A large toy company sells play robots under its own label. It buys them from us and reopens the price every year. It now wants a remote-controlled toy robot that is also a coin bank, for children from six. Parents want the child to save. The child wants a character that drives, turns on the spot, dances, plays tunes, repeats a voice and lights its face, and that reacts to a coin or a touch on the head.

It should look like a tracked robot with arms and hands. The head, arms and hands are posed by hand and must stay as set. The bank locks, so that only the holder of the key empties it. No wire may show.

This is a cheap product, and cost outranks refinement. We mould and assemble plastic toys. Our tool room accepts moulds with side movements only where they save a piece. Assembly is by hand with screwdrivers and small presses; we cannot weld plastics.

| Need | Target or limit |
|---|---|
| Volume | 100,000 a year |
| Size, any pose | at most 190 wide, 185 deep, 285 mm high |
| Mass, unloaded | at most 650 g |
| Coins | up to 2 euro (25.75 × 2.2 mm); holds 200 g |
| Existing tray | tongue 24 × 6.5 mm, fits the chest, carries 100 g |
| Driving | hard, smooth indoor floors; at least 0.15 m/s fully loaded |
| Supply | 3.7 V rechargeable; 1.1 h of play at a mean of 1.3 W |
| Existing USB charging lead | keyed two-pole plug, nose 6 × 4 mm, pitch 2.0 mm |
| Pull on a foot | 70 N sideways, 10 mm above the floor, nothing breaks |
| Standing | full bank, 10° slope, does not fall |
| Safety | EN 71-1 and EN 62115 |

---

## What the play demands

I plan for 500 g empty. With 200 g of coins and 100 g on the tray, 0.8 kg or 7.8 N stands on the floor. Three cases size the robot: turning on the spot at that weight, a 70 N pull on a foot, and a full bank on a slope. Everything else is light, so cost decides it.

## Looks tracked, runs on wheels

Two motors, one in each pod, steer by their difference and turn the robot on the spot. The wheels stand 128 mm apart and the axles 59 mm. I compare the torque that each side needs to turn, with half the weight on the front axle and friction of 0.8 for rubber and 0.2 for acetal.

| Choice | Option | Result |
|---|---|---|
| Floor contact | Real belts round the pods, radius 31.5 mm | 0.8 × 7.8 × 59/4 ÷ 128 × 31.5 = 23 mN·m, plus belts to buy and fit |
| | Four rubber wheels, 30 mm | 0.8 × 3.9 × 59 ÷ 128 × 15 = 22 mN·m |
| | **Rubber at the rear, hard idlers in front** | 5 mN·m; the idlers slip sideways |
| Reduction | Three meshes, 17:1 | 15 mN·m at the wheel draws some 0.37 A, next to the 0.4 A cut-out |
| | **Four meshes, 48.3:1** | the same torque draws some 0.17 A |
| Coin bank | In the torso | lower weight, but coins must pass the turning neck, and the board, speaker and battery dock need the room |
| | **In the head** | short, straight fall; high weight |

The tread bars are therefore moulded into the pods, and the wheels stand out under a skirt.

## Drive: torque and speed

A 130-size brushed motor on 3.7 V should give 7,700 rpm free; stalled on a full cell, it gives 2.2 mN·m at 0.6 A. A 16-tooth pinion drives three identical 34/12 compound gears and a 34-tooth axle gear, all of module 0.5. At 70% efficiency the wheel gets 2.2 × 48.3 × 0.7 = 74, say 75 mN·m stalled. I rate it at 15.

Starting over 0.3 s takes 0.8 × 0.67 = 0.54 N, and rolling at 5% takes 0.39 N. That is 7 mN·m a wheel. At the rated 15 mN·m the wheel still turns at about 125 rpm, which is some 0.2 m/s.

The 2.5 mm steel axle runs in plain bores in the nylon gear case and cover. With the whole weight on two wheels it bends at the cover by 3.9 N × 5.5 mm, or 14 MPa. The case is symmetrical, so one tool serves both pods.

## A foot that a child can pull

The 70 N acts 87 mm below the top edge of the hip rim, so the moment is 6.1 N·m. The rim is only 13 mm high. Four screws in two rows put two of them 10 mm from the prying edge and two 3 mm from it. The far pair carries about 280 N each. Over 6.7 mm of full 2.6 mm thread, that shears the ABS at about 5 MPa; it bears some 20.

The torso wall is 3.2 mm thick there. Ribs lead the moment into the floor, chest and back.

## Coins high, so a heel behind

The slot is 27 × 3 mm. Each coin passes an infrared sensor, since it is too light to work a switch, and falls into a drawer of about 84 cm³. Two hundred grams of 2 euro coins is 27 cm³ of metal, which leaves room for a loose heap. A 45° ramp kicks each coin over, so that it lies down.

The price is a high centre of mass. The skirt therefore runs on in a low tail to 38.5 mm behind the rear wheel's contact, 1.5 mm above the floor. The robot rocks back atan(1.5/38.5) = 2.2°, a little more on the stretched tyre, and then stands on this heel. With so little clearance, it is for hard floors only.

The tail's length comes from letting the robot go on 10° with its heels in the air, some 2.2 mm up on the stretched tyres. With a full bank and raised arms, I estimate from the pieces that the centre of mass lies 53.5 mm ahead of the heel and 129.5 mm above it. It starts 53.5 sin 10° + 131.7 cos 10° = 139.0 mm above the point where the heel lands, and would have to rise to √(53.5² + 129.5²) = 140.1 mm to tip over it. So the estimate keeps the robot up, by 1.1 mm. A heel only 24.5 mm behind the wheel's contact would hide under the treads, but there the start is 136.5 mm and the top 135.4 mm, and the robot would fall. The tail shows 7 mm behind the treads and touches uneven floors sooner; it ends just short of the pack's back, so the robot is no deeper for it.

## Poses held by rubber

An arm of about 27 g, some 50 mm out, loads its shoulder with 13 mN·m. A rubber washer, 2 mm thick and squeezed to 1.6, should hold about 100. The same washer serves shoulders, wrists and lock, five in all. A rubber pad rubs on the neck's flange, and a lug stops the head at 90° each way, which protects the wires inside.

## Battery, lamps and hidden wires

One 400 mAh cell holds 1.48 Wh, and 1.48/1.3 = 1.14 h. Peak draw is 1.7 A; the cell's own protection trips at 3 A. The pack forms the robot's back. It clips off for charging, and docks on a plug that floats 0.2 mm in the torso, so the only lead to handle is the charging lead. Four screws close it.

Ten wires climb through the neck. Each motor's pair passes a 5.4 mm bore in the hip, just enough for its plug (4.25 × 3.2 mm, 5.3 on the diagonal). The face board carries 60 lamps and each ear 18.

Bought: motors and their suppression capacitors, cell, speaker, microphone, switch, coin sensor, connectors, wire, the boards' electronic parts, steel pins and screws.

## Pieces and how they are made

| Pieces | Material and process | What this asks of the shape |
|---|---|---|
| Torso, head, pods, arms, claws | ABS, injection moulded | halves parted on the seam; openings that cross it are notches in its edge |
| Pack cover, ears and their discs, face mask, coin chute, wheel plates, wheel hubs, shoulder retainers, lock barrel, key | ABS, injection moulded | shaped to leave a two-part mould without slides |
| Pack base, coin drawer | ABS, moulded with slides | latches and grip ribs in one piece; face and collar in one piece |
| Pinion, axle gear, gear case, cover | PA6, moulded | each gear's teeth in one mould half |
| Compound gears, idlers, latch cam | acetal, moulded | compound gear gated in its sunk web; idler parted on its crown |
| Window; light rings and diffusers | PC; PS, moulded | polished or frosted faces |
| Tyres, microphone cup | natural rubber, compression moulded | tyre strips off its core |
| Washers, neck pad; cell pad | NBR sheet; foam tape, die cut | flat outlines |
| Axles | C10C steel, cold headed and knurled | plain pin |
| Touch plate | brass, stamped | flat blank |
| Boards | FR4, reflowed; sockets and switch then soldered in their holes | sockets on the main and face boards; wires soldered to the ear boards |

## Closing it up, and opening it again

1. Build each gearbox and close it in its pod.
2. Screw an arm and a leg to each torso half from inside.
3. Fit board, speaker, microphone and docking plug in the left half, plug in the leads, and close the torso.
4. Set the wired head front on the neck and plug in the neck's lead.
5. Screw on the head rear, which carries the drawer and no wire. Clip on the pack.

Four screws open the head. With head and pack off, four more open the torso. The cuffs are cemented, so a worn wrist washer means a new arm.

## Check against the brief

| Target | Verdict |
|---|---|
| Volume | not shown yet: every shape comes from repeat tooling, but cavities, cycle times and hands for 61 screws a robot are to be worked out |
| Size | met with the drawer shut: 170 wide, 257 high; 156 deep, about 166 with the head turned; drawn out, the drawer makes it some 205 deep, over the 185, or some 192 wide with the head turned sideways, over the 190: the buyer must say whether that counts |
| Mass | met at the planned 500 g; an estimate from the pieces gives about 575 g, also inside, which would raise the loaded weight by 9%; to be weighed |
| Coins | size met; 200 g fits by volume, the heap under the slot is to be tested |
| Tray | tongue fits: slot 25 wide, 8 high in the middle and 6.7 at its ends; hold at 100 g to be tested |
| Speed | met by calculation: some 0.2 m/s at rated torque |
| Supply and play time | 1.14 h with a new cell; thin margin, to be tested; a cell that has lost 4% falls short, so a larger one is needed |
| Charging lead | socket matches the 6 × 4 mm nose and its pitch; key and charging voltage to be tested with the lead |
| Foot pull | threads hold by calculation; shell to be tested |
| 10° slope | not yet sure: let go with its heels in the air, it stays up by a hair on an estimated centre of mass; tilted slowly, it is estimated to fall at some 19° in its worst pose; both to be tested with the weighed robot |
| EN 71-1, EN 62115 | to be tested |
| Low cost | not costed |
| Lock | missed: a flat screwdriver turns the plain 9.3 × 3.5 mm keyway, and ordinary screws open the head; both need a shape that only its own tool fits |
| Poses | arms hold by estimate, 100 against 13 mN·m; the grip of wrists and neck pad is to be worked out |
| Hidden wires | met: all run inside the shells, hips and neck |
| Remote control | the handset isn't in the model yet; to be designed or bought |

The weakest point is balance. Let go on 10° with a full bank and its heels in the air, the robot falls if its centre of mass lies over 6 mm further back than estimated. The tail would then have to grow. The drive is unsealed and has no encoders, so dances are timed and will drift.

design.py (build123d, millimetres) builds the pieces and their assembly, and ends with product, the parts list, where each made piece names the folder of its shop programs. Its other words: bodies: what moves as one, the first standing still; joins: how the copies of a body hold; joints: a tree, each at 0 in the pose drawn; stops: copies that meet at the end of a range; couples: gears, screws, belts and cables; rolls: how it runs on the floor; cables: drawn only; order: each copy with the way it comes from, and how far; show: about six seconds of the product at work; along: threaded on before the wire is fixed; beside: lies by the product; yearly: how many are made in a year; spec: the ratings, loads, sizes and flows of such a product; drives: what moves each axis; tools: tool points with their payload. Part 1 of 3:

FILE: design.py
"""Each moulding is built with its parting on z = 0 and its outside toward +z."""

import functools
import math

from build123d import *


# Moulding
WALL = 1.6  # large shells
THIN = 1.3  # small shells and inner walls
RIB = 1.1  # at its tip
DRAFT = 1.0
RIB_DRAFT = 0.6
SHUT_DRAFT = 3.0  # notches, where steel shuts on steel
LIP, LIP_HIGH, LIP_PLAY = 0.7, 1.2, 0.1  # tongue round a seam

# Tapping screws and what takes them
SCREW_D, SCREW_HEAD, SCREW_LONG, SCREW_SHORT = 2.3, 4.4, 8, 6
PILOT, CLEAR = 1.8, 2.6
BOSS, SLEEVE, WELL = 4.6, 7.2, 4.8
SEAT = 1.8  # plastic under a screw's head
SOCKET = 0.8  # how far a boss enters its sleeve

# Pods and legs: x is along the pod, y is the height over the floor, z runs from the seam
POD_X = 57
POD_OUT, POD_IN = 22.5, 20
HUB_Y, HUB_Z, TRACK_R = 29.5, 32, 29.8
TRACK_EDGE, TRACK_DRAFT = 6, 2
SKIRT_LONG, SKIRT_Z, SKIRT_OUT, SKIRT_IN = 96, 1.9, 18, 15
SKIRT_HEEL, HEEL_Z = 6, 1.5  # the skirt runs on and falls toward the rear, and catches the robot when it rocks back with a full bank
TAIL_LONG, TAIL_TOP = 14, (12, 8)  # a low tail takes the heel further back, under the last tread bar; its top falls from the skirt to its end
LEG = [(-30, 50, 10), (24, 50, 10), (-4, 81, 20)]  # the circles that its outline runs round
LEG_HALF, LEG_EDGE = 18.5, 4.5
PANEL_INSET, PANEL_HIGH = 6, 0.8
BAR_ANGLES = (-31, 1, 33, 65)
BAR_R, BAR_HIGH, BAR_OUT, BAR_IN = 3, 1.7, 12.5, 5
STUD_D, STUD_HIGH = 4, 2
LEG_STUDS, POD_STUDS = [(-20.5, 64), (16, 64)], [(-12, 53), (6, 53)]
DISC_D, DISC_FACE, DISC_HIGH = 44, 32, 4.5  # imitation wheels
CAP_D, CAP_HIGH = 12, 1
BRIDGE_Z, BRIDGE_WIDE, BRIDGE_HIGH = 11, 8, 3
BARREL_D, BARREL_END, BARREL_CAP = 27.5, 35.5, 9.5
POD_SCREWS = [(-52, HUB_Z), (52, HUB_Z), (-12.5, 73), (6, 73)]
POD_JOINT = 4  # the bosses end this far short of the seam
PLATE_BOSS = 3  # how far the wheel plate's bosses enter the pod
HIP_Y, HIP_Z, HIP_SCREW = -4, 90.7, (9, 3.5)  # four screws, so that two lie 10 from the edge on which the leg pries
HIP_SCREW_D, HIP_SCREW_HEAD, HIP_SCREW_LONG = 2.6, 4.9, 12
HIP_PILOT, HIP_CLEAR, HIP_BOSS = 2.1, 2.9, 5.6
HIP_FOOT, HIP_R = (24, 13), 3  # the rim that stands on the torso
HIP_SEAT = 3.2  # the torso's wall at the hip
HIP_TUBE, HIP_BORE = 8, 5.4  # passes the motor's plug
HIP_RIBS, HIP_RIB, HIP_RIB_TOP, HIP_GUSSET = (-12.8, -5.2, 5.2, 12.8), (1.5, 4.2), 110, 16

# Drive
MOTOR_Z, MOTOR_DEPTH, MOTOR_PLAY = 44, 5.4, 0.3
WHEEL_D, WHEEL_WIDE, WHEEL_AT = 30, 10, 1.8
WHEEL_Z = WHEEL_D / 2
RIM_D, RIM_BEAD, TYRE_RIBS = 25.5, (3, 0.8), 36  # the bead's width and height
TYRE_STRETCH = 0.5  # on the radius, 4%: it grips with 0.12 N m
MODULE, PRESSURE, BACKLASH = 0.5, 20, 0.09
MOTOR_TEETH, BIG_TEETH, SMALL_TEETH, SHIFT = 16, 34, 12, 0.3  # four stages, 48.3 to 1
BIG_WIDE, SMALL_WIDE, PINION_WIDE = 3, 3.6, 4
GEAR_WEB, GEAR_SUNK = (3, 6.3), 1.4
GEAR_AT, GEAR_STEP, END_PLAY = -3.7, 3.4, 0.15
PIN_D, PIN_LONG, PIN_AT = 2, 12, (-6.5, -9.7, -12.9)
AXLE_D, AXLE_LONG, AXLE_AT, AXLE_CHAMFER = 2.5, 28, -12.7, 0.3
GEAR_PLAY, AXLE_PLAY, COVER_BOSS = 0.12, 0.2, 1.6
PRESS = 0.04  # of gears and wheel, before the knurl of their shafts
CASE_DEEP, CASE_MOTOR_R, CASE_AXLE_R = 12.2, 14.8, 10.6
CASE_BOSS_END, CASE_DOME = 14.3, 5.2
CASE_SCREWS, CASE_MOUNT = [(-19, 33), (19, 33)], (0, 17.5)

# Torso: x is the robot's y, y is the height over the floor, z runs from the seam
TORSO_HALF, TORSO_EDGE = 33.5, 3.5
TORSO_TOP, TORSO_BOTTOM, TORSO_BACK = 157, 81.5, 57
CHEST = [(-35.5, TORSO_TOP), (-35.3, 120), (-24.5, TORSO_BOTTOM)]
CHEST_R, TORSO_R = 12, 4.5
BAND_HIGH, BAND_WIDE, BAND_END = 1, 5.5, 138
TORSO_SCREWS = [(-17, 148), (41, 148), (-19, 104), (46, 91)]
TORSO_JOINT = 16
TRAY_Z, TRAY_HIGH, TRAY_WIDE, TRAY_END = 119.5, 8, 25, -20
NECK_Y, NECK_D, NECK_JOURNAL = 11.5, 33, 27.6
NECK_TOP, NECK_FLANGE = 160.9, (163.4, 165.4)
NECK_LUG_R, NECK_LUG_WIDE, NECK_SPINE, NECK_SWING = 21, 10, 4, 90
COLLAR_D, COLLAR_END = 39, 39.8
SPEAKER_Y, GRILLE_PITCH, GRILLE_SLOT = 18, 4, 2
MIC_AT, MIC_CUP, MIC_CUP_HIGH = (28, 145), 8.6, 4.2
BOARD_T, EAR_BOARD_T = 1.0, 0.6
MAIN_SIZE, MAIN_AT, MAIN_Z = (52, 42), (22, 117), 26.4
MAIN_HOLES, MAIN_PROP = [(22, -17), (-22, -17), (-22, 17)], (13, 20)
SWITCH_AT = (-10, -16)  # on the main board
MAIN_PLUGS = {  # place, turn and poles
    "pack": ((-21.5, -4), 90, 2), "neck": ((16, 17.5), 0, 10), "left motor": ((15.5, -17.5), 0, 2), "right motor": ((9, -17.5), 0, 2),
    "speaker": ((0, -17.5), 0, 2), "microphone": ((-22, 7), 90, 2)}
WIRE, THIN_WIRE = 1.0, 0.7

# Battery pack
PACK_WIDE, PACK_HIGH, PACK_Z = 66, 72, 119
PACK_PLATE, PACK_END, PACK_CROWN = 1.4, 6, 9.6
PACK_SCREWS = [(x, y) for x in (-27.5, 27.5) for y in (-16, 16)]
WING_T, WING_HIGH, WING_BACK, WING_FRONT = 1.5, 28, 5.5, 6
TAB_HIGH, TAB_END, HOOK, HOOK_AT = 15, 13, 0.8, 10.2
HOOK_WIDE, HOOK_WINDOW = 11, (3.1, 20)
GRIP_RIBS, GRIP_PITCH = 4, 2.8
TOWER, TOWER_Y, TOWER_HIGH = (22, 13), 22, 6
PACK_RIBS, PACK_RIB = (6, 14, 22), (30, 3, 0.8)  # across the pack's back: length, width, height
CELL, CELL_Y, CELL_PAD, CELL_PAD_SIZE = (35, 25, 6), 0, 0.8, (29, 21, 2)
PLUG = (6, 4)  # two poles at a pitch of 2.0
DOCK_Y, DOCK_FLANGE, DOCK_FLOAT = 50.5, (11, 8, 1), 0.2  # the wall that holds the robot's plug, on which the pack docks

# Arms: x runs from the shoulder to the claw, z from the seam
ARM_X, SHOULDER_Y, SHOULDER_Z, ARM_POSE = 53.5, 3, 129.5, 3
ARM_DOWN, ARM_UP = -42.8, {"left": 50.7, "right": 48.2}
SHOULDER_D, DOME_HIGH, DOME_CENTRE, DRUM_HIGH = 36, 21.3, 4.7, 13.65
DOME_STUDS, DOME_STUD_R, DOME_STUD_AT = 6, 3.2, (11.8, 15.3)
SHOULDER_SCREWS = [(-10, 0), (10, 0)]
PAD_WIDE, PAD_OUT, PAD_IN, PAD_PROUD, PAD_LEAN = 9, 13, 9, 0.6, 17
LINK_HIGH, LINK_HALF = 17, 8
CUFF_FROM, CUFF_TO, CUFF_HIGH, CUFF_HALF, CUFF_EDGE, CUFF_BLEND = 30.5, 52, 23.5, 12.5, 3, 0.8
CUFF_RIB, CUFF_RIB_HALF, CUFF_RIB_FROM = 1.2, 5, 35.5
CUFF_POST, CUFF_POST_D, CUFF_PIN = (39, 3.3), 4, 2
PIVOT_D, PIVOT_FLATS, PIVOT_PLAY, PIVOT_KEYED = 8, 6, 0.25, 2  # shoulder peg, wrist stem and lock barrel
WASHER_D, WASHER_BORE, WASHER_T, WASHER_FITTED = 12, PIVOT_D + 0.2, 2, 1.6  # 45 Shore A, squeezed by a fifth: holds 0.1 N m
WRIST_PLAY = 0.2  # what the wrist's washer takes up before it presses
RETAINER_D, RETAINER_T = 14.4, 3.2
WRIST = CUFF_TO + 0.3
WRIST_FLANGE_D, WRIST_FLANGE = 13, (-3.7, -1.8)
PALM_D, PALM_LONG, PALM_R, PALM_CENTRE = 34, 10, 21.5, -10.5
FINGER_HALF = 6.5
THUMB = [(3, 7), (17, 7.5), (19.5, 9), (25, 7), (29, 12), (24.5, 18.5), (20.5, 18.5), (19.5, 17.5), (8, 18), (3, 14)]
FINGER = [(3, -7.5), (3, -14), (9, -18.5), (27, -18.5), (28, -19), (33, -18.5), (37, -12), (33.5, -7.5)]
KNUCKLES = [((19.5, 13), 12, 85), ((23.5, -13), 16, -52)]  # grooves: middle, length, angle
CLAW_SCREWS, CLAW_SEAT = [(13, 12.7), (17, -13)], 3.3

# Head: x is across, y is up and z is forward, from the middle of the seam
HEAD_Z, HEAD_POSE = 202, -6.5
HEAD_WIDE, HEAD_HIGH, HEAD_R = 84, 82, 17
HEAD_FRONT, HEAD_BACK, BROW_DROP, HEAD_DRAFT = 33, 47, 3, 1.4
BACK_TAPER, BACK_R = 2.4, 13
HEAD_SCREW_X = 28.5  # the sleeves stand in the walls of the coin room
HEAD_SCREWS = [(side * HEAD_SCREW_X, y) for side in (-1, 1) for y in (-31, 28)]
SLOT = (27, 3)  # passes a 2 euro coin, 25.75 x 2.2
FACE, FACE_R, FACE_Y = (79, 73.5), 13.5, -1.2
FACE_FLOOR, FACE_CROWN, FACE_SPHERE, WINDOW_T = 29.3, 35.6, 450, 1.5
WINDOW_TABS, WINDOW_TAB, BARB, BARB_LAND = [-11.5, 11.5], (7, 1.1), 0.55, 4
MASK_T, DIFFUSER_T, SPOKE = 1.4, 3.2, 1.0
EYE_X, EYE_Y, EYE_D, EYE_LINE = 20.5, 3.5, 26.5, 3.6
SMILE_Y, SMILE_R, SMILE_ANGLE, SMILE_LINE = -18.5, 9, 142, 2.4
EYE_LAMPS, SMILE_LAMPS, SMILE_LAMP_STEP = 8, 4, 14  # of each colour: 9 apart and 7.5 behind the diffuser, so that it glows evenly
FACE_BOARD, FACE_BOARD_R, FACE_BOARD_Y, FACE_BOARD_Z = (68, 55), 16, -3.5, 20
LAMP_WELL, LAMP_WELL_END = 1.6, 22.4  # white walls round eyes and smile throw the light forward
FACE_SCREWS = [(-24, -17), (24, -17), (0, 19)]
FACE_PLUGS = {  # place, turn and poles
    "neck": ((0, -13), 0, 10), "left ear": ((30, -11), 90, 4), "right ear": ((-30, -11), 90, 4), "touch": ((9, 21), 0, 2), "coin": ((-9, 21), 0, 4)}
EAR_Y, EAR_D, EAR_HIGH, EAR_EDGE = 5, 52, 5, 2
BLADE_ANGLE, BLADE_LONG, BLADE_ROOT, BLADE_TIP = 45, 55.5, 27, 21
LENS_D, EAR_DISC_D, LENS_TOP = 41, 29, 6.3
EAR_NOTCH, EAR_HOOK, EAR_HOOK_LONG = (34, 29), 2, 22
EAR_LUG, EAR_LUG_WIDE = (35.7, 14.5), 7  # where a screw holds each ear to the front shell
EAR_BOARD_D, EAR_WIRE, EAR_PITCH, EAR_LAMPS, EAR_LAMP_R = 30, (0, -10.8), 2, 6, 6
EAR_SLOT, EAR_SLOT_AT = (8.4, 3.8), (0, -10.2)  # passes the plug of the ear's lead
SENSOR_Y, SENSOR_Z, SENSOR_PROUD = 31, 2.1, 1.2  # its face looks at the coin just under the slot
TOUCH, TOUCH_R, TOUCH_T, TOUCH_Z = (40, 9), 0.8, 0.3, 10.5  # stuck to the crown itself
DRAWER_WIDE, DRAWER_LONG, DRAWER_HIGH, DRAWER_FACE, DRAWER_RIM = 48, 55, 38, 13, 7  # 84 cm3, for 200 g of coins
DRAWER_PLAY, DRAWER_PLATE, DRAWER_RAMP, LOCK_UP = 0.25, 1.8, 10, 2.5
THROAT, THROAT_Y, THROAT_RIBS = 3.4, 34, (-4.5, 4.5)  # wider than the slot; a coin that it still holds stands above the drawer's rim
CHUTE_SLOPE, CHUTE_TOP, CHUTE_SCREWS = (12, 24), 38.8, [(side * HEAD_SCREW_X, 2) for side in (-1, 1)]
CAM_LONG, CAM_WIDE, CAM_STOP = 15, 6, 8
KEY_GRIP, KEY_BLADE, KEY_LONG, KEY_BLEND, KEY_GROOVE = (24, 23), (9, 3.2), 20, 2.8, (18, 5)
BEZEL_D, BEZEL_HIGH = 15, 4.5
LOCK_COLLAR_D, LOCK_COLLAR_HIGH = 18.6, 5  # keeps fingers off the barrel, and is the drawer's pull
NECK_PAD, NECK_SQUEEZE = (8, 3), 1.0  # it lies in a tunnel under the face; the neck's play takes 0.2 of the squeeze
KEY_AT = (18, 48)  # on the floor between the pods

# Bought: 130 motor
DC_MOTOR_D = 20.1  # can diameter
DC_MOTOR_FLATS = [15.1]  # thickness over the can's flats
DC_MOTOR_BODY = 25  # length of the can and its end cap
DC_MOTOR_CAP = 5  # length of the end cap
DC_MOTOR_TABS = 3  # length of the terminals behind it
DC_MOTOR_SHAFT = 2  # shaft diameter; its knurl is left off
DC_MOTOR_SHAFT_L = 9  # shaft's end from the front
DC_MOTOR_BOSS = 6.1  # boss round the shaft, diameter
DC_MOTOR_BOSS_H = 1.6  # boss height

# Bought: loudspeaker
SPEAKER_D = 28  # outside diameter
SPEAKER_H = 5  # depth over all
SPEAKER_RIM = 2  # width of the gasket on the rim
SPEAKER_RIM_H = 0.6  # gasket thickness
SPEAKER_TRAY = 2.6  # basket depth, rim to floor
SPEAKER_FLOOR = 22  # diameter of the basket's floor
SPEAKER_CUP = 13.5  # magnet cup diameter
SPEAKER_VENT = 2.2  # vents in the floor

# Bought: microphone
ELECTRET_MIC_D = 6  # diameter of the can
ELECTRET_MIC_H = 2.7  # height of the can, without terminals and cloth (0.2)
ELECTRET_MIC_FELT = 4.4  # diameter of the dust cloth
ELECTRET_MIC_PORT = 0.8  # sound hole under the cloth
ELECTRET_MIC_PITCH = 2.2  # between the terminals
ELECTRET_MIC_PAD = 1.3  # solder pad
ELECTRET_MIC_PAD_T = 0.2  # how far the solder stands out behind
ELECTRET_MIC_PIN_D = 0.4  # pin diameter (a capsule without pins: within the solder)
ELECTRET_MIC_PIN_L = 0.2  # how far the pins stand out behind (without pins: the solder's height)

# Bought: power switch
SLIDE_SWITCH_L = 8.6  # body length along the travel
SLIDE_SWITCH_W = 4.4  # body width
SLIDE_SWITCH_H = 4.5  # body height, along the lever
SLIDE_SWITCH_TURN = 0  # 0: lever up from the board, 90: lever level with the board
SLIDE_SWITCH_MID = 2.25  # height of the body's middle above the board
SLIDE_SWITCH_LEVER = 4  # how far the lever stands out
SLIDE_SWITCH_LEVER_X = 2  # lever size along the travel
SLIDE_SWITCH_LEVER_Y = 1.5  # lever size across
SLIDE_SWITCH_TRAVEL = 2  # travel from one position to the next
SLIDE_SWITCH_WAYS = 2  # positions
SLIDE_SWITCH_PINS = [[-2, 0], [0, 0], [2, 0]]  # pins' places on the board, x and y
SLIDE_SWITCH_PEGS = [-4.1, 4.1]  # x of the frame's solder legs, if it has them
SLIDE_SWITCH_PIN = 0.6  # pin width

# Bought: QRD1114 reflective sensor
SENSOR = (6.1, 4.4, 4.65)  # its face, and its depth
SENSOR_LEADS, SENSOR_LEAD = [(x, y) for x in (-1.05, 1.05) for y in (-1.27, 1.27)], 3  # collector, emitter, anode, cathode; cropped

# Bought: sockets on the boards and their plugs. Pitch, length beyond the end poles, width, height, height with the plug, offset from the poles
PICOBLADE = (1.25, 3, 3.2, 4.2, 5.7, 0.45)  # Molex 53047 and 51021
JST_PH = (2, 3.9, 4.5, 6, 8, -0.55)  # B2B-PH-K and PHR-2
PLUG_GRIP = 0.04


# Outlines and solids that many pieces use


def tan(degrees):
    return math.tan(math.radians(degrees))


def polar(r, degrees, about=(0, 0)):
    return about[0] + r * math.cos(math.radians(degrees)), about[1] + r * math.sin(math.radians(degrees))


def disc(d, at=(0, 0)):
    with BuildSketch() as outline:
        with Locations(at):
            Circle(d / 2)
    return outline.face()


def oblong(wide, high, r=0, at=(0, 0), angle=0):
    with BuildSketch() as outline:
        with Locations(at):
            if r:
                RectangleRounded(wide, high, r, rotation=angle)
            else:
                Rectangle(wide, high, rotation=angle)
    return outline.face()


def span(x0, x1, y0, y1, r=0):
    return oblong(abs(x1 - x0), abs(y1 - y0), r, ((x0 + x1) / 2, (y0 + y1) / 2))


def polygon(points, r=0, inset=0):
    """Points run anticlockwise."""
    with BuildSketch() as outline:
        Polygon(*points, align=None)
        if inset:
            offset(amount=-inset, kind=Kind.INTERSECTION)
        if r:
            fillet(outline.vertices(), r)
    return outline.face()


def hull(circles, inset=0):
    """The outline of a belt round circles (x, y, r), listed anticlockwise."""
    pairs = list(zip(circles, circles[1:] + circles[:1]))
    normals = [math.degrees(math.atan2(b[1] - a[1], b[0] - a[0]) - math.acos((a[2] - b[2]) / math.dist(a[:2], b[:2]))) for a, b in pairs]
    with BuildSketch() as outline:
        with BuildLine():
            for (a, b), start, end in zip(pairs, normals[-1:] + normals, normals):
                ThreePointArc(*[polar(a[2] - inset, start + (end - start) % 360 * f, a) for f in (0, 0.5, 1)])
                Line(polar(a[2] - inset, end, a), polar(b[2] - inset, end, b))
        make_face()
    return outline.face()


def slab(outline, root, tip, edge=0, angle=DRAFT):
    """The outline at z = root, drawn in by the draft up or down to z = tip, where its edge is rounded."""
    way = 1 if tip > root else -1
    body = Solid.extrude(outline.moved(Pos(0, 0, root)), (0, 0, tip - root))
    if angle:
        body = body.draft(body.faces().sort_by(Axis.Z)[1:-1], Plane((0, 0, root), z_dir=(0, 0, way)), angle)
    return body.fillet(edge, body.faces().sort_by(Axis.Z)[-1 if way > 0 else 0].edges()) if edge else body


def rib(outline, tip, root, angle=RIB_DRAFT):
    """The outline at its tip, growing by the draft toward its root."""
    return slab(outline, tip, root, angle=-angle)


def post(at, d, tip, root, angle=RIB_DRAFT):
    return rib(disc(d, at), tip, root, angle)


def bore(at, d, z0, z1):
    return slab(disc(d, at), z0, z1, angle=0)


def turned(points, at=(0, 0), edges=()):
    """A profile of (r, z) revolved about z; edges: (index of a point, its radius)."""
    with BuildPart() as body:
        with BuildSketch(Plane.XZ) as profile:
            Polygon(*points, align=None)
            for k, r in edges:
                fillet(profile.vertices().sort_by_distance(points[k])[0], r)
        revolve(axis=Axis.Z)
    return body.solid().moved(Pos(*at))


def bullet(r, root, centre, angle=DRAFT):
    """A drafted cone that ends in a ball of radius r about z = centre."""
    shoulder = polar(r, angle, (0, centre))
    with BuildPart() as body:
        with BuildSketch(Plane.XZ):
            with BuildLine():
                Polyline((0, centre + r), (0, root), (shoulder[0] + (shoulder[1] - root) * tan(angle), root), shoulder)
                ThreePointArc(shoulder, polar(r, 45, (0, centre)), (0, centre + r))
            make_face()
        revolve(axis=Axis.Z)
    return body.solid()


def socket(at, mouth, end, d, draft=0, lead=0.3):
    """A hole with a lead-in at its mouth; with draft, it has its size 3 deep."""
    way, r = math.copysign(1, end - mouth), d / 2 + 3 * tan(draft)
    return turned([(0, mouth), (r + lead, mouth), (r, mouth + way * lead), (r - abs(end - mouth) * tan(draft), end), (0, end)], at)


def pilot(at, mouth, end, d=PILOT):
    return socket(at, mouth, end, d, RIB_DRAFT)


def peg(at, d, root, tip, lead=0.3):
    """A straight pin with a lead-in at its tip."""
    return turned([(0, root), (d / 2, root), (d / 2, tip - math.copysign(lead, tip - root)), (d / 2 - lead, tip), (0, tip)], at)


def well(at, seat, top):
    """The recess in which a screw's head lies."""
    return post(at, WELL, seat, top)


def sleeve_holes(at, joint, top, seat=SEAT):
    """Through a sleeve that meets its boss at z = joint: the boss's socket, the screw's hole and the well."""
    return [bore(at, BOSS + 0.25, joint - SOCKET, joint), bore(at, CLEAR, joint, joint + seat), well(at, joint + seat, top)]


def fused(*solids):
    return solids[0].fuse(*solids[1:]).solid()


def within(body, solids):
    """The solids, ended where they leave the body above the parting."""
    room = fused(body, slab(oblong(400, 400), 0, -60, angle=0))
    return [part for solid in solids for part in (solid & room).solids()]


def tongue(outline, wall=WALL):
    return slab(outline(wall - LIP).cut(outline(wall)).face(), 0, -LIP_HIGH, angle=0)


def rebate(outline, wall=WALL):
    return slab(outline(wall - LIP - LIP_PLAY), 0, LIP_HIGH + LIP_PLAY, angle=0)


def along_x(solid):
    """A solid built about z, laid along x."""
    return solid.moved(Plane.YZ.location)


def along_y(solid):
    """A solid built about z, laid along y."""
    return solid.moved(Rot(-90, 0, 0))


def upper(solid):
    return solid.split(Plane.XY, Keep.TOP)


def notch(outline, deep, edge=0, angle=SHUT_DRAFT):
    """A gap in a shell's rim, which also takes the tongue away."""
    return fused(slab(outline, 0, deep, edge, angle), slab(outline, 0, -2 * LIP_HIGH, angle=0))


# The skin. Each body can be drawn in by an inset, which gives the room inside it.


def track_outline(inset=0):
    return hull([(-HUB_Y, HUB_Z, TRACK_R), (HUB_Y, HUB_Z, TRACK_R)], inset)


def leg_outline(inset=0):
    return hull(LEG, inset)


def skirt_outline(inset=0):
    toe, heel = -SKIRT_LONG / 2, SKIRT_LONG / 2 + SKIRT_HEEL
    tail = heel + TAIL_LONG
    return polygon([(toe, SKIRT_Z), (tail, HEEL_Z), (tail, TAIL_TOP[1]), (heel, TAIL_TOP[0]), (heel, HUB_Z), (toe, HUB_Z)], inset=inset)


def pod_outline(inset=0):
    return track_outline(inset).fuse(leg_outline(inset), skirt_outline(inset)).face()


def imitation_wheel(at, root, face, d, inset=0):
    points = [(0, root), (d / 2 - inset, root), (d / 2 - 0.3 - inset, face - DISC_HIGH + 1.5 - inset / 2), (DISC_FACE / 2 - inset / 3, face - inset), (0, face - inset)]
    return turned(points, at, [(2, 2), (3, 3)])


@functools.cache
def pod_body(inner, inset=0):
    deep, skirt = (POD_IN, SKIRT_IN) if inner else (POD_OUT, SKIRT_OUT)
    with BuildPart() as body:
        add(slab(track_outline(inset), 0, deep - inset, TRACK_EDGE - inset, TRACK_DRAFT))
        add(slab(leg_outline(inset), 0, LEG_HALF - inset, LEG_EDGE - inset, TRACK_DRAFT))
        add(slab(skirt_outline(inset), 0, skirt - inset))
        if inner:
            add([imitation_wheel((y, HUB_Z), 10, deep + DISC_HIGH, DISC_D - 3, inset) for y in (-HUB_Y, HUB_Y)])
            add(slab(oblong(2 * HUB_Y - 12, BRIDGE_WIDE - 2 * inset, 2.2 - inset, (0, HUB_Z - BRIDGE_Z)), 10, deep + BRIDGE_HIGH - inset, 2 - inset, 2))
            add(slab(disc(BARREL_D - 2 * inset, (0, MOTOR_Z)), 10, BARREL_END - inset, 2.2 - inset, 1.5))
    return body.solid()


def pod_trim(inner):
    """Tread bars, the raised leg panel, and hub caps or studs."""
    long, trim = BAR_IN if inner else BAR_OUT, []
    lean = upper(bullet(BAR_R, -1, long - BAR_R, 0.2).moved(Rot(0, -TRACK_DRAFT, 0) * Rot(0, 0, 180)))
    for side, angle in [(side, angle) for side in (-1, 1) for angle in BAR_ANGLES]:
        way = angle if side > 0 else 180 - angle
        trim.append(lean.moved(Pos(*polar(TRACK_R + BAR_HIGH - BAR_R, way, (side * HUB_Y, HUB_Z))) * Rot(0, 0, way)))
    trim.append(slab(leg_outline(PANEL_INSET), LEG_HALF - 1, LEG_HALF + PANEL_HIGH, 0.5, 5))
    if inner:
        trim += [slab(disc(CAP_D, (y, HUB_Z)), POD_IN + DISC_HIGH - 0.5, POD_IN + DISC_HIGH + CAP_HIGH, 0.5, 5) for y in (-HUB_Y, HUB_Y)]
        trim.append(slab(disc(BARREL_CAP, (0, MOTOR_Z)), BARREL_END - 0.5, BARREL_END + 1.5, 0.5, 5))
    else:
        for places, face in ((LEG_STUDS, LEG_HALF + PANEL_HIGH), (POD_STUDS, POD_OUT)):
            trim += [slab(disc(STUD_D, at), face - 1, face + STUD_HIGH, 0.7, 4) for at in places]
    return trim


def plate_body(inset=0):
    with BuildPart() as body:
        add([imitation_wheel((y, 0), 0, DISC_HIGH, DISC_D, inset) for y in (-HUB_Y, HUB_Y)])
        add([slab(oblong(2 * HUB_Y - 12, BRIDGE_WIDE - 2 * inset, 2 - inset, (0, z)), 0, BRIDGE_HIGH - inset, 1.7 - inset, 4) for z in (-BRIDGE_Z, BRIDGE_Z)])
    return body.solid()


def torso_outline(inset=0):
    with BuildSketch() as outline:
        with BuildLine():
            ThreePointArc(*CHEST)
            Polyline(CHEST[-1], (TORSO_BACK, TORSO_BOTTOM), (TORSO_BACK, TORSO_TOP), CHEST[0])
        make_face()
        corners = outline.vertices().sort_by_distance(CHEST[0])
        fillet(corners[1:], TORSO_R)
        fillet(outline.vertices().sort_by_distance(CHEST[0])[0], CHEST_R)
        if inset:
            offset(amount=-inset)
    return outline.face()


def neck_body(inset=0):
    """Half of the neck; its steps slope, so that they leave the mould."""
    r, j, (low, high) = NECK_D / 2, NECK_JOURNAL / 2, NECK_FLANGE
    if inset:
        points = [(0, TORSO_TOP - 5), (r - inset, TORSO_TOP - 5), (r - inset, NECK_TOP - 0.2 - inset), (j - inset, NECK_TOP - inset), (j - inset, high + 1.5), (0, high + 2.3)]
    else:
        points = [(0, TORSO_TOP - 5), (r, TORSO_TOP - 5), (r, NECK_TOP - 0.2), (j, NECK_TOP), (j, low), (r, low + 0.2), (r, high - 0.3), (0, high + 0.9)]
    body = upper(along_y(turned(points)).moved(Pos(NECK_Y, 0, 0)))
    spine = Plane((NECK_Y + j - NECK_SPINE, 0, 0), z_dir=(1, 0, tan(DRAFT)))  # the wall is thicker under the lug
    return body.split(spine, Keep.BOTTOM) if inset == WALL else body


@functools.cache
def torso_body(inset=0):
    with BuildPart() as body:
        add(slab(torso_outline(inset), 0, TORSO_HALF + (-inset if inset else BAND_HIGH), TORSO_EDGE - inset))
        if not inset:  # the side is sunk inside a band along its top and front
            edge, back = CHEST[0][0] + BAND_WIDE, TORSO_BACK + 10
            sunk = [(-60, 60), (back, 60), (back, TORSO_TOP - BAND_WIDE + 1), (edge, TORSO_TOP - BAND_WIDE + 1), (edge, BAND_END), (-60, BAND_END)]
            add(rib(polygon(sunk, 3), TORSO_HALF, TORSO_HALF + 2, 30), mode=Mode.SUBTRACT)
        add(slab(disc(COLLAR_D + 1 - 2 * inset, (SHOULDER_Y, SHOULDER_Z)), TORSO_HALF - 4, COLLAR_END - inset, 2 - inset, 6))
        add(neck_body(inset))
    return body.solid()


def pack_outline(inset=0):
    return oblong(PACK_WIDE - 2 * inset, PACK_HIGH - 2 * inset, 4 - inset)


def pack_body(inset=0):
    r = (PACK_HIGH / 2) ** 2 / (2 * (PACK_CROWN - PACK_END))
    with BuildPart() as body:
        add(slab(pack_outline(inset), 0, PACK_CROWN + 1, angle=2))
        add(along_x(bore((0, PACK_CROWN - r), 2 * (r - inset), -PACK_WIDE, PACK_WIDE)), mode=Mode.INTERSECT)
        fillet(body.faces().sort_by(Axis.Z)[-1].edges(), 2.6 - inset)
    return body.solid()


def dome_body(inset=0):
    return bullet(SHOULDER_D / 2 - 0.15 - inset, 0, DOME_CENTRE, 1.8).moved(Rot(0, 0, 30)).split(Plane.XY.offset(DOME_HIGH - inset), Keep.BOTTOM)


def dome_studs():
    stud = Solid.make_sphere(DOME_STUD_R).moved(Pos(DOME_STUD_AT[0], 0, DOME_STUD_AT[1]) * Rot(0, 0, 180))
    return [stud.moved(Rot(0, 0, k * 360 / DOME_STUDS)) for k in range(DOME_STUDS)]


def drum_body(inset=0):
    return slab(disc(SHOULDER_D - 2 * inset), 0, DRUM_HIGH - inset, max(1.2 - inset / 2, 0.4), 1.5)


def pad_bar(long, inset=0):
    """Half of the bar across the shoulder, whose ends lean back and show as oval pads."""
    half = PAD_WIDE / 2 - inset
    section = hull([(0, -20, half + 20 * tan(SHUT_DRAFT)), (0, long - PAD_WIDE / 2 + 0.5, half - 0.45)])
    leg = upper(slab(section, -SHOULDER_D / 2 - 3, PAD_WIDE, angle=0).moved(Rot(0, 0, PAD_LEAN) * Rot(90, 0, 0))).split(Plane.XZ, Keep.BOTTOM)
    return fused(leg, leg.mirror(Plane.XZ))


def link_end():
    return WRIST + WRIST_FLANGE[0] - WASHER_FITTED + WRIST_PLAY


def link_bar(inset=0, start=2, end=None):
    return slab(span(start + inset, (end or link_end()) - inset, inset - LINK_HIGH / 2, LINK_HIGH / 2 - inset, 2 - inset), 0, LINK_HALF - inset, 1.7 - inset, 2)


def link_body(inner, inset=0):
    with BuildPart() as body:
        add(pad_bar(PAD_IN if inner else PAD_OUT, inset))
        add((drum_body if inner else dome_body)(inset - PAD_PROUD), mode=Mode.INTERSECT)
        add(link_bar(inset, -1))
    return body.solid()


def cuff_body(inset=0):
    with BuildPart() as body:
        add(slab(span(CUFF_FROM + inset, CUFF_TO - inset, inset - CUFF_HIGH / 2, CUFF_HIGH / 2 - inset), 0, CUFF_HALF - inset))
        chamfer(body.faces().sort_by(Axis.Z)[-1].edges().filter_by(Axis.X), CUFF_EDGE - 0.6 * inset)
        if not inset:
            fillet([edge for edge in body.edges() if edge.center().Z > 0.1], CUFF_BLEND)
    return body.solid()


def palm_body(inset=0):
    r = PALM_D / 2 - inset
    with BuildPart() as body:
        with BuildSketch(Plane.XZ):
            Polygon((0, inset - 0.2), (r, inset + 0.5), (r, PALM_LONG - 0.7 - inset), (0, PALM_LONG - inset), align=None)
            with Locations((0, PALM_CENTRE)):
                Circle(PALM_R - inset, mode=Mode.INTERSECT)
        revolve(axis=Axis.Z)
    return upper(along_x(body.solid().moved(Rot(0, 0, -90))))


def claw_body(inset=0):
    with BuildPart() as body:
        add(palm_body(inset))
        for finger in (THUMB, FINGER):
            add(slab(polygon(finger, inset=inset), 0, FINGER_HALF - inset, angle=1.5))
    return body.solid()


def head_section(drawn_in, drop=0, inset=0):
    d = drawn_in + inset
    return span(d - HEAD_WIDE / 2, HEAD_WIDE / 2 - d, d - HEAD_HIGH / 2, HEAD_HIGH / 2 - d - drop, HEAD_R - inset - 0.55 * drawn_in - drop / 5)


def head_outline(inset=0):
    return head_section(0, 0, inset)


@functools.cache
def head_body(front, inset=0):
    """The brow drops toward the face; the back tapers and rounds off."""
    deep, drop, taper = (HEAD_FRONT, BROW_DROP, 0) if front else (HEAD_BACK - inset, 0, BACK_TAPER)
    rows = [head_section(f * deep * tan(HEAD_DRAFT) + taper * f**2, drop * f**2, inset).moved(Pos(0, 0, f * deep)) for f in (0, 0.5, 1)]
    body = Solid.make_loft([row.outer_wire() for row in rows])
    return body if front else body.fillet(BACK_R - inset, body.faces().sort_by(Axis.Z)[-1].edges())


def face_outline(inset=0):
    return oblong(FACE[0] - 2 * inset, FACE[1] - 2 * inset, FACE_R - inset, (0, FACE_Y))


def face_dome(inset=0):
    with BuildPart() as body:
        with BuildSketch(Plane.XZ):
            with Locations((0, FACE_CROWN - FACE_SPHERE)):
                Circle(FACE_SPHERE - inset)
            Rectangle(FACE[0], 2 * FACE_CROWN, align=Align.MIN, mode=Mode.INTERSECT)
        revolve(axis=Axis.Z)
    return body.solid().moved(Pos(0, FACE_Y))


def ear_body(inset=0):
    blade = hull([(0, 0, BLADE_ROOT / 2), (*polar(BLADE_LONG, BLADE_ANGLE), BLADE_TIP / 2)], inset)
    return fused(*[slab(outline, 0, EAR_HIGH - inset, EAR_EDGE - inset, 5) for outline in (disc(EAR_D - 2 * inset), blade)])


# Where the links stand. A side is +1 for the robot's left and -1 for its right.

SIDES = {"left": 1, "right": -1}
FLIP, ROLL = Rot(0, 180, 0), Rot(180, 0, 0)
TORSO = Plane.YZ.location
MAIN = TORSO * Pos(*MAIN_AT, MAIN_Z) * FLIP
PACK = Pos(0, TORSO_BACK + 0.05 + PACK_PLATE, PACK_Z) * Plane.XZ.location
HEAD = Pos(0, NECK_Y, HEAD_Z) * Rot(0, 0, HEAD_POSE) * Plane.XZ.location
DRAWER = HEAD * Pos(0, DRAWER_RIM, -HEAD_BACK) * Rot(90, 0, 0)
LOCK = HEAD * Pos(0, DRAWER_RIM + LOCK_UP, -HEAD_BACK)
POD = {s: Plane((s * POD_X, 0, 0), (0, s, 0), (s, 0, 0)).location for s in (1, -1)}
ARM = {s: Plane((s * ARM_X, SHOULDER_Y, SHOULDER_Z), (0, *polar(1, 180 - ARM_POSE)), (s, 0, 0)).location for s in (1, -1)}
CLAW = {s: ARM[s] * Pos(WRIST, 0, 0) for s in (1, -1)}
EAR = {s: HEAD * Plane((s * (HEAD_WIDE / 2 + 0.05), EAR_Y, 0), (0, 0, -s), (s, 0, 0)).location for s in (1, -1)}


# Pods and legs

HIP_END = POD_X - TORSO_HALF
HIP = (HIP_Y, HIP_Z)
HIP_SCREWS = [(HIP_Y + a * HIP_SCREW[0], HIP_Z + b * HIP_SCREW[1]) for a in (-1, 1) for b in (-1, 1)]
HIP_PILOT_END = HIP_END + HIP_SEAT - HIP_SCREW_LONG - 0.6
AXLES = [(-HUB_Y, WHEEL_Z), (HUB_Y, WHEEL_Z)]
HUBS = [(-HUB_Y, HUB_Z), (HUB_Y, HUB_Z)]
PLATE_SEAT = POD_OUT - PLATE_BOSS - THIN


def pod_ties(tip, top):
    """Ribs from the end bosses to the tread."""
    return [rib(span(x, math.copysign(HUB_Y + TRACK_R, x), z - RIB / 2, z + RIB / 2), tip, top) for x, z in POD_SCREWS[:2]]


def pod_inner():
    top = BARREL_END + 1
    with BuildPart() as shell:
        add([pod_body(True), *pod_trim(True)])
        add([  # the hip: a rim, four bosses, and a tube for the motor's leads that enters the torso
            rib(oblong(*HIP_FOOT, HIP_R, HIP).cut(oblong(HIP_FOOT[0] - 2 * WALL, HIP_FOOT[1] - 2 * WALL, HIP_R - WALL, HIP)).face(), HIP_END, HIP_PILOT_END),
            *[post(at, HIP_BOSS, HIP_END, HIP_PILOT_END) for at in HIP_SCREWS],
            rib(oblong(HIP_TUBE + 0.6, HIP_FOOT[1] - WALL, at=HIP), HIP_END, HIP_PILOT_END),
            peg(HIP, HIP_TUBE, HIP_END, HIP_END + HIP_SEAT - 0.2),
        ])
        add(pod_body(True, WALL), mode=Mode.SUBTRACT)
        add(within(pod_body(True, WALL / 2), [
            *[post(at, SLEEVE, -POD_JOINT - SOCKET, top) for at in POD_SCREWS],
            *pod_ties(2, top),
            post(CASE_MOUNT, SLEEVE, CASE_DEEP, top),
            *[post(at, SLEEVE + 0.4, CASE_DEEP, top) for at in AXLES],  # the gear case stands on these
            post((0, MOTOR_Z), DC_MOTOR_BOSS + 2.4, MOTOR_DEPTH + DC_MOTOR_BODY + MOTOR_PLAY, top),  # takes the motor's tail
            *[post(at, HIP_BOSS - 0.4, HIP_PILOT_END - THIN, top) for at in HIP_SCREWS],
            *[rib(span(y - THIN / 2, y + THIN / 2, POD_SCREWS[2][1], HIP_Z + HIP_FOOT[1]), 9, top) for y, _ in HIP_SCREWS[::2]],  # these lead the hip's moment into the leg
        ]))
        add(tongue(pod_outline))
        add([hole for at in POD_SCREWS for hole in sleeve_holes(at, -POD_JOINT, top)], mode=Mode.SUBTRACT)
        add([
            *sleeve_holes(CASE_MOUNT, CASE_DEEP, top)[1:],
            *[socket(at, CASE_DEEP, POD_IN - WALL, BOSS + 0.5) for at in AXLES],
            socket((0, MOTOR_Z), MOTOR_DEPTH + DC_MOTOR_BODY + MOTOR_PLAY, BARREL_END - WALL + 0.5, DC_MOTOR_BOSS + 0.25),
            *[pilot(at, HIP_END, HIP_PILOT_END, HIP_PILOT) for at in HIP_SCREWS],
            post(HIP, HIP_BORE, LEG_HALF - WALL - 1, HIP_END + HIP_SEAT),
        ], mode=Mode.SUBTRACT)
    return shell.part


def wheel_windows():
    return [slab(span(y - 12, y + 12, SKIRT_Z - 3, SKIRT_Z + WALL + 2), 0, WHEEL_AT + WHEEL_WIDE + 0.9, angle=SHUT_DRAFT) for y, _ in AXLES]


def pod_outer():
    top, axle_boss = POD_OUT + 1, WHEEL_AT + WHEEL_WIDE + 0.4
    with BuildPart() as shell:
        add([pod_body(False), *pod_trim(False)])
        add(pod_body(False, WALL), mode=Mode.SUBTRACT)
        add(within(pod_body(False, WALL / 2), [
            *[post(at, BOSS, POD_JOINT, top) for at in POD_SCREWS],
            *pod_ties(POD_JOINT + 2, top),
            *[post(at, AXLE_D + 3.4, axle_boss, top) for at in AXLES],
            *[post(at, SLEEVE + 0.2, PLATE_SEAT, top) for at in HUBS],  # for the wheel plate's bosses
        ]))
        add([rebate(pod_outline), *wheel_windows()], mode=Mode.SUBTRACT)
        add([
            *[pilot(at, POD_JOINT, LEG_HALF - 2.5) for at in POD_SCREWS],
            *[socket(at, axle_boss, AXLE_AT + AXLE_LONG + 0.3, AXLE_D + 0.9) for at in AXLES],  # these catch the axles under a heavy hand
            *[hole for at in HUBS for hole in (post(at, BOSS + 0.25, POD_OUT - PLATE_BOSS, top), bore(at, CLEAR, PLATE_SEAT, top))],
            *[post(at, PILOT, POD_OUT - WALL, axle_boss) for at in AXLES],
        ], mode=Mode.SUBTRACT)
    return shell.part


def make_pod_inner_right():
    return pod_inner()


def make_pod_inner_left():
    return mirror(pod_inner(), about=Plane.YZ)


def make_pod_outer_left():
    return pod_outer()


def make_pod_outer_right():
    return mirror(pod_outer(), about=Plane.YZ)


def make_wheel_plate():
    with BuildPart() as plate:
        add(plate_body())
        add([slab(disc(CAP_D, (y, 0)), DISC_HIGH - 0.5, DISC_HIGH + CAP_HIGH, 0.5, 5) for y, _ in HUBS])
        add(plate_body(THIN), mode=Mode.SUBTRACT)
        add([post((y, 0), BOSS, -PLATE_BOSS, DISC_HIGH - 0.5) for y, _ in HUBS])
        add([pilot((y, 0), -PLATE_BOSS, DISC_HIGH - THIN) for y, _ in HUBS], mode=Mode.SUBTRACT)
    return plate.part


# The drive. The gear case is symmetric, so that either end can carry the train.


def gear_places(side=1):
    """The motor, the three compound gears and the axle, in the pod's x and y."""
    step = MODULE * (BIG_TEETH + SMALL_TEETH) / 2
    first, axle = (0, MOTOR_Z - MODULE * (MOTOR_TEETH + BIG_TEETH) / 2), AXLES[1]
    way = math.degrees(math.atan2(axle[1] - first[1], axle[0] - first[0]))
    sag = math.degrees(math.acos((math.dist(first, axle) / step - 1) / 2))
    second = polar(step, way - sag, first)
    return [(side * x, y) for x, y in ((0, MOTOR_Z), first, second, polar(step, way, second), axle)]


def gear_turns(side):
    """How each of them is turned, so that tooth stands in gap."""
    places, turns = gear_places(side), [-90]
    for a, b, teeth in zip(places, places[1:], (MOTOR_TEETH, SMALL_TEETH, SMALL_TEETH, SMALL_TEETH)):
        way = math.degrees(math.atan2(b[1] - a[1], b[0] - a[0]))
        turns.append(way + 180 + (180 - teeth * (turns[-1] - way)) / BIG_TEETH)
    return turns


def pin_places():
    """Each pin's place on both sides, with its stage."""
    return list(dict.fromkeys((at, k) for side in (1, -1) for k, at in enumerate(gear_places(side)[1:4])))


def teeth_outline(teeth, shift):
    """Involute teeth, the first on +x."""
    pitch, alpha = MODULE * teeth / 2, math.radians(PRESSURE)
    base, tip, root = pitch * math.cos(alpha), pitch + MODULE * (1 + shift), pitch - MODULE * (1.25 - shift)
    thick = MODULE * (math.pi / 2 + 2 * shift * math.tan(alpha)) - BACKLASH / 2

    def half(r):
        roll = math.acos(min(base / r, 1))
        return math.degrees(thick / (2 * pitch) + math.tan(alpha) - alpha - math.tan(roll) + roll)

    low = max(base, root + 0.1)
    radii = (low, (low + tip) / 2, tip)
    with BuildSketch() as outline:
        with BuildLine():
            for a in [k * 360 / teeth for k in range(teeth)]:
                for way in (-1, 1):
                    ThreePointArc(*[polar(r, a + way * half(r)) for r in radii])
                Line(polar(tip, a - half(tip)), polar(tip, a + half(tip)))
                b = a + 360 / teeth
                Polyline(polar(low, a + half(low)), polar(root, a + half(low)), polar(root, b - half(low)), polar(low, b - half(low)))
        make_face()
    return outline.face()


def make_motor_pinion():
    with BuildPart() as pinion:
        extrude(teeth_outline(MOTOR_TEETH, SHIFT), PINION_WIDE, dir=(0, 0, 1))
        add(socket((0, 0), 0, PINION_WIDE, DC_MOTOR_SHAFT - PRESS), mode=Mode.SUBTRACT)
    return pinion.part


def gear_recess(face):
    """Cores a wheel out between hub and rim."""
    hub, rim = GEAR_WEB
    return turned([(hub, face), (rim, face), (rim - 0.2, face - GEAR_SUNK), (hub + 0.2, face - GEAR_SUNK)])


def make_compound_gear():
    with BuildPart() as gear:
        extrude(teeth_outline(BIG_TEETH, -SHIFT), BIG_WIDE, dir=(0, 0, 1))
        extrude(teeth_outline(SMALL_TEETH, SHIFT), SMALL_WIDE, dir=(0, 0, -1))
        add([gear_recess(BIG_WIDE), socket((0, 0), -SMALL_WIDE, BIG_WIDE, PIN_D + GEAR_PLAY)], mode=Mode.SUBTRACT)
    return gear.part


AXLE_GEAR_AT = GEAR_AT - 3 * GEAR_STEP + SMALL_WIDE
AXLE_GEAR_HUB = -AXLE_GEAR_AT - COVER_BOSS - END_PLAY


def make_axle_gear():
    with BuildPart() as gear:
        extrude(teeth_outline(BIG_TEETH, -SHIFT), BIG_WIDE, dir=(0, 0, 1))
        add(post((0, 0), AXLE_D + 2, AXLE_GEAR_HUB, BIG_WIDE))
        add([gear_recess(BIG_WIDE), socket((0, 0), 0, AXLE_GEAR_HUB, AXLE_D - PRESS)], mode=Mode.SUBTRACT)
    return gear.part


def make_axle():
    with BuildPart() as axle:  # knurled under the gear and the wheel
        Cylinder(AXLE_D / 2, AXLE_LONG, align=(Align.CENTER, Align.CENTER, Align.MIN))
        chamfer(axle.edges().filter_by(GeomType.CIRCLE), AXLE_CHAMFER)
    return axle.part


def case_outline(inset=0):
    return hull([(*AXLES[0], CASE_AXLE_R), (*AXLES[1], CASE_AXLE_R), (0, MOTOR_Z, CASE_MOTOR_R)], inset)


def case_body(inset=0):
    return slab(case_outline(inset), 0, CASE_DEEP - inset, 1.6 - inset)


def motor_outline(more):
    return (disc(DC_MOTOR_D + 2 * more, (0, MOTOR_Z)) & oblong(40, DC_MOTOR_FLATS[0] + 2 * more, at=(0, MOTOR_Z))).face()


def make_gear_case():
    floor = CASE_DEEP - THIN / 2
    with BuildPart() as case:
        add(case_body())
        add(case_body(THIN), mode=Mode.SUBTRACT)
        add(rib(motor_outline(THIN), MOTOR_DEPTH - THIN, floor))  # the motor's cradle
        add([post(at, BOSS, 0, floor) for at in CASE_SCREWS] + [post(CASE_MOUNT, BOSS, 4, floor)])
        add([post(at, PIN_D + 2.3, k * GEAR_STEP - GEAR_AT + END_PLAY, floor) for at, k in pin_places()])
        add([post(at, BOSS + 0.3, END_PLAY - AXLE_GEAR_AT, floor) for at in AXLES])
        add([peg(at, BOSS + 0.3, floor, CASE_BOSS_END) for at in AXLES + [at for at, k in pin_places() if k == 2]])
        add([
            rib(motor_outline(0.05), MOTOR_DEPTH, CASE_DEEP + 1),
            bore((0, MOTOR_Z), DC_MOTOR_BOSS + 0.1, MOTOR_DEPTH - THIN, MOTOR_DEPTH),
            *[pilot(at, 0, CASE_DEEP - 2) for at in CASE_SCREWS],
            pilot(CASE_MOUNT, CASE_DEEP, 5.2),
            *[socket(at, k * GEAR_STEP - GEAR_AT + END_PLAY, 0.2 - PIN_AT[k], PIN_D + 0.08) for at, k in pin_places()],
            *[socket(at, END_PLAY - AXLE_GEAR_AT, 0.3 - AXLE_AT, AXLE_D + AXLE_PLAY) for at in AXLES],
        ], mode=Mode.SUBTRACT)
    return case.part


def gear_dome(inset=0):
    motor, first = gear_places()[:2]
    return slab(hull([(*first, 10.7), (*motor, 6.7)], inset), 0, CASE_DOME - inset, 1.6 - inset)


def make_gear_cover():
    tips = [GEAR_AT - k * GEAR_STEP + SMALL_WIDE + BIG_WIDE + END_PLAY for k in range(3)]
    with BuildPart() as cover:
        add([slab(case_outline(), 0, THIN, 0.5), gear_dome()])
        add([post(at, PIN_D + 2.4, PIN_AT[k] + PIN_LONG + 1.4, THIN / 2) for at, k in pin_places() if k < 2])
        add(gear_dome(THIN), mode=Mode.SUBTRACT)
        add([post(at, PIN_D + 2.2, tips[k], CASE_DOME - THIN / 2 if k == 0 else 0) for at, k in pin_places()])
        add([post(at, BOSS + 0.6, -COVER_BOSS, 0) for at in AXLES])
        add(slab(case_outline(THIN + LIP_PLAY).cut(case_outline(THIN + LIP_PLAY + RIB)).face(), 0, -LIP_HIGH, angle=0))
        add([
            *[socket(at, tips[k], PIN_AT[k] + PIN_LONG + 0.2, PIN_D + 0.08) for at, k in pin_places()],
            *[socket(at, -COVER_BOSS, THIN, AXLE_D + AXLE_PLAY) for at in AXLES],
            *[bore(at, CLEAR, 0, THIN) for at in CASE_SCREWS],
        ], mode=Mode.SUBTRACT)
    return cover.part


def wheel(d, hole, crown):
    """Hub, web and rim, parted in the middle; the rim falls off by crown to each side."""
    h, r = WHEEL_WIDE / 2, d / 2
    half = [(hole / 2, h - 0.3), (hole / 2 + 0.3, h), (2.7, h), (2.8, 0.7), (r - crown - 1.3, 0.7), (r - crown - 1.2, h), (r - crown, h)]
    with BuildPart() as body:
        add(turned([*half, (r, 0), *[(x, -z) for x, z in reversed(half)]]))
    return body.part


def bead(r):
    """The section of the bead round the hub's rim, from one side to the other."""
    wide, high = RIM_BEAD
    return [(r, wide / 2 + 0.3), (r + high, wide / 2 - 0.3), (r + high, 0.3 - wide / 2), (r, -wide / 2 - 0.3)]


def make_wheel_hub():
    with BuildPart() as hub:  # the bead keeps the tyre from walking off in a turn
        add([wheel(RIM_D, AXLE_D - PRESS, 0.1), turned(bead(RIM_D / 2 - 0.1))])
    return hub.part


def make_idler():
    return wheel(WHEEL_D, AXLE_D + AXLE_PLAY, 0.25)

def make_tyre():
    h, r = WHEEL_WIDE / 2, RIM_D / 2 - 0.1 - TYRE_STRETCH
    with BuildPart() as tyre:  # as moulded; it is stretched over the hub, and its groove takes the bead
        add(turned([(r, -h), (WHEEL_D / 2, -h), (WHEEL_D / 2, h), (r, h), *bead(r)]))
        with PolarLocations(WHEEL_D / 2, TYRE_RIBS, 180 / TYRE_RIBS):
            Box(1, 1, WHEEL_WIDE, mode=Mode.SUBTRACT)
    return tyre.part


# Torso

SHOULDER = (SHOULDER_Y, SHOULDER_Z)
SPEAKER_Z = TORSO_BOTTOM + WALL + 0.3
LATCH_FLOOR = PACK_WIDE / 2
PACK_SEAM = TORSO_BACK + 0.05 + PACK_PLATE
PLUG_BODY = (PLUG[0] + 1, PLUG[1] + 0.6)
PLUG_END = PACK_SEAM - DOCK_Y + THIN + DOCK_FLOAT + DOCK_FLANGE[2]


def torso_notches():
    """The tray's slot, the way for the pack's socket, and the speaker's grille."""
    grille = [(SPEAKER_Y + k * GRILLE_PITCH, math.sqrt(11.5**2 - (k * GRILLE_PITCH) ** 2)) for k in range(-2, 3)]
    return [
        notch(span(-41, -32, TRAY_Z - TRAY_HIGH / 2, TRAY_Z + TRAY_HIGH / 2), TRAY_WIDE / 2),
        notch(oblong(8, TOWER[1] + 1.8, at=(TORSO_BACK, PACK_Z + TOWER_Y)), TOWER[0] / 2 + 0.2),
        *[notch(oblong(GRILLE_SLOT + 0.5, 6, at=(y, TORSO_BOTTOM)), long) for y, long in grille],
    ]


def latch_recess():
    """Where the pack's wing lies, and the pocket for its hook."""
    wing, tab, back = PACK_SEAM - WING_FRONT - 0.3, PACK_SEAM - TAB_END - 2.5, TORSO_BACK + 2
    w, t = WING_HIGH / 2 + 0.3, TAB_HIGH / 2 + 0.3
    outline = [(tab, -t), (wing, -t), (wing, -w), (back, -w), (back, w), (wing, w), (wing, t), (tab, t)]
    return [
        rib(polygon([(y, PACK_Z + z) for y, z in outline], 0.8), LATCH_FLOOR, TORSO_HALF + 2, 3),
        rib(span(PACK_SEAM - TAB_END - 0.3, PACK_SEAM - HOOK_AT + 0.05, PACK_Z - 6.5, PACK_Z + 6.5), LATCH_FLOOR - HOOK - 0.1, LATCH_FLOOR + 0.5),
    ]


def behind_board(at):
    """A place on the main board, in the torso's x and y."""
    return MAIN_AT[0] - at[0], MAIN_AT[1] + at[1]


def torso_half(left):
    top = TORSO_HALF + 2
    shelf = span(-40, TRAY_END + THIN, TRAY_Z - TRAY_HIGH / 2 - 0.4 - THIN, TRAY_Z + TRAY_HIGH / 2 + 0.4 + THIN).cut(span(-41, TRAY_END, TRAY_Z - TRAY_HIGH / 2 - 0.4, TRAY_Z + TRAY_HIGH / 2 + 0.4)).face()
    rim, dock_z, dock = SPEAKER_Z + SPEAKER_RIM_H + 0.55, PACK_Z + TOWER_Y, TOWER[1] / 2 + 1.6
    bay = span(DOCK_Y - THIN, TORSO_BACK, dock_z - dock - THIN, dock_z + dock + THIN).cut(span(DOCK_Y, TORSO_BACK + 1, dock_z - dock, dock_z + dock)).face()
    with BuildPart() as shell:
        add(torso_body())
        add(torso_body(WALL), mode=Mode.SUBTRACT)
        add(slab(span(NECK_Y + NECK_JOURNAL / 2 - 1, NECK_Y + NECK_LUG_R, NECK_FLANGE[0] + 0.9, NECK_FLANGE[1] + 1.4), 0, NECK_LUG_WIDE / 2))
        add(within(torso_body(WALL / 2), [
            *[post(at, BOSS, TORSO_JOINT, top) if left else post(at, SLEEVE, -TORSO_JOINT - SOCKET, top) for at in TORSO_SCREWS],
            rib(shelf, 0.1, top),  # guides the tray's tongue
            rib(bay, 0.1, top),  # closes the torso behind the pack's socket, and holds the plug
            *[rib(oblong(THIN, 8, at=(SPEAKER_Y + dy, rim)), 11.3, top) for dy in (-9, 9)],  # these grip the speaker's rim
            *[rib(oblong(THIN, 4, at=(SPEAKER_Y + dy, rim + 2)), 9, 11.3, 0) for dy in (-9, 9)],
            *[rib(span(HIP_Y + y - HIP_RIB[0] / 2, HIP_Y + y + HIP_RIB[0] / 2, TORSO_BOTTOM, HIP_RIB_TOP), TORSO_HALF - WALL - HIP_RIB[1], top) for y in HIP_RIBS],  # these take the leg's moment
            *[rib(span(HIP_Y + y - HIP_RIB[0] / 2, HIP_Y + y + HIP_RIB[0] / 2, TORSO_BOTTOM, HIP_Z + 4), TORSO_HALF - WALL - HIP_GUSSET, top) for y in HIP_RIBS[::3]],
            rib(span(CHEST[0][0], TORSO_BACK, HIP_RIB_TOP - HIP_RIB[0], HIP_RIB_TOP), TORSO_HALF - WALL - HIP_RIB[1], top),  # and this leads it to chest and back
            rib(span(HIP_Y + HIP_RIBS[0], HIP_Y + HIP_RIBS[-1], TORSO_BOTTOM, HIP_Z + 8), TORSO_HALF - HIP_SEAT, top),
            rib(span(PACK_SEAM - TAB_END - 1.5, PACK_SEAM - HOOK_AT + 1.3, PACK_Z - 7.7, PACK_Z + 7.7), LATCH_FLOOR - HOOK - 1.4, top),
            rib(span(PACK_SEAM - TAB_END - 3.5, TORSO_BACK, PACK_Z - WING_HIGH / 2 - 1.5, PACK_Z + WING_HIGH / 2 + 1.5), LATCH_FLOOR - WALL, top),  # behind the latch
        ]))
        if left:
            add([post(behind_board(at), BOSS, MAIN_Z, TORSO_HALF - 1) for at in MAIN_HOLES])
            add(post(behind_board(MAIN_PROP), 2.6, MAIN_Z, COLLAR_END - 1))  # under the neck's plug
            add(post(MIC_AT, MIC_CUP + 2.4, TORSO_HALF - WALL - MIC_CUP_HIGH, TORSO_HALF - 1))
            add([
                rebate(torso_outline),
                *[pilot(at, TORSO_JOINT, TORSO_HALF - WALL) for at in TORSO_SCREWS],
                *[pilot(behind_board(at), MAIN_Z, TORSO_HALF - 1.3) for at in MAIN_HOLES],
                socket(MIC_AT, TORSO_HALF - WALL - MIC_CUP_HIGH, TORSO_HALF - WALL, MIC_CUP - 0.2, RIB_DRAFT),
                bore(MIC_AT, 1.6, TORSO_HALF - WALL, top),
                slab(oblong(5.2, 2.6, 0.5, behind_board(SWITCH_AT)), TORSO_HALF - 2, top, angle=0),
            ], mode=Mode.SUBTRACT)
        else:
            add(tongue(torso_outline).cut(slab(oblong(NECK_D, 10, at=(NECK_Y, TORSO_TOP)), 0, -2, angle=0)))
            add([hole for at in TORSO_SCREWS for hole in sleeve_holes(at, -TORSO_JOINT, top)], mode=Mode.SUBTRACT)
        add(torso_notches() + latch_recess(), mode=Mode.SUBTRACT)
        add([
            socket(SHOULDER, COLLAR_END, COLLAR_END - WALL, PIVOT_D + PIVOT_PLAY),
            socket(HIP, TORSO_HALF, TORSO_HALF - HIP_SEAT, HIP_TUBE + 0.2),
            *[bore(at, HIP_CLEAR, TORSO_HALF - HIP_SEAT, TORSO_HALF) for at in HIP_SCREWS],
            slab(oblong(2 * THIN, PLUG_BODY[1] + 3 * DOCK_FLOAT, at=(DOCK_Y - THIN / 2, dock_z)), 0, PLUG_BODY[0] / 2 + DOCK_FLOAT),
        ], mode=Mode.SUBTRACT)
    return shell.part


def make_torso_left():
    return torso_half(True)


def make_torso_right():
    return mirror(torso_half(False), about=Plane.YZ)
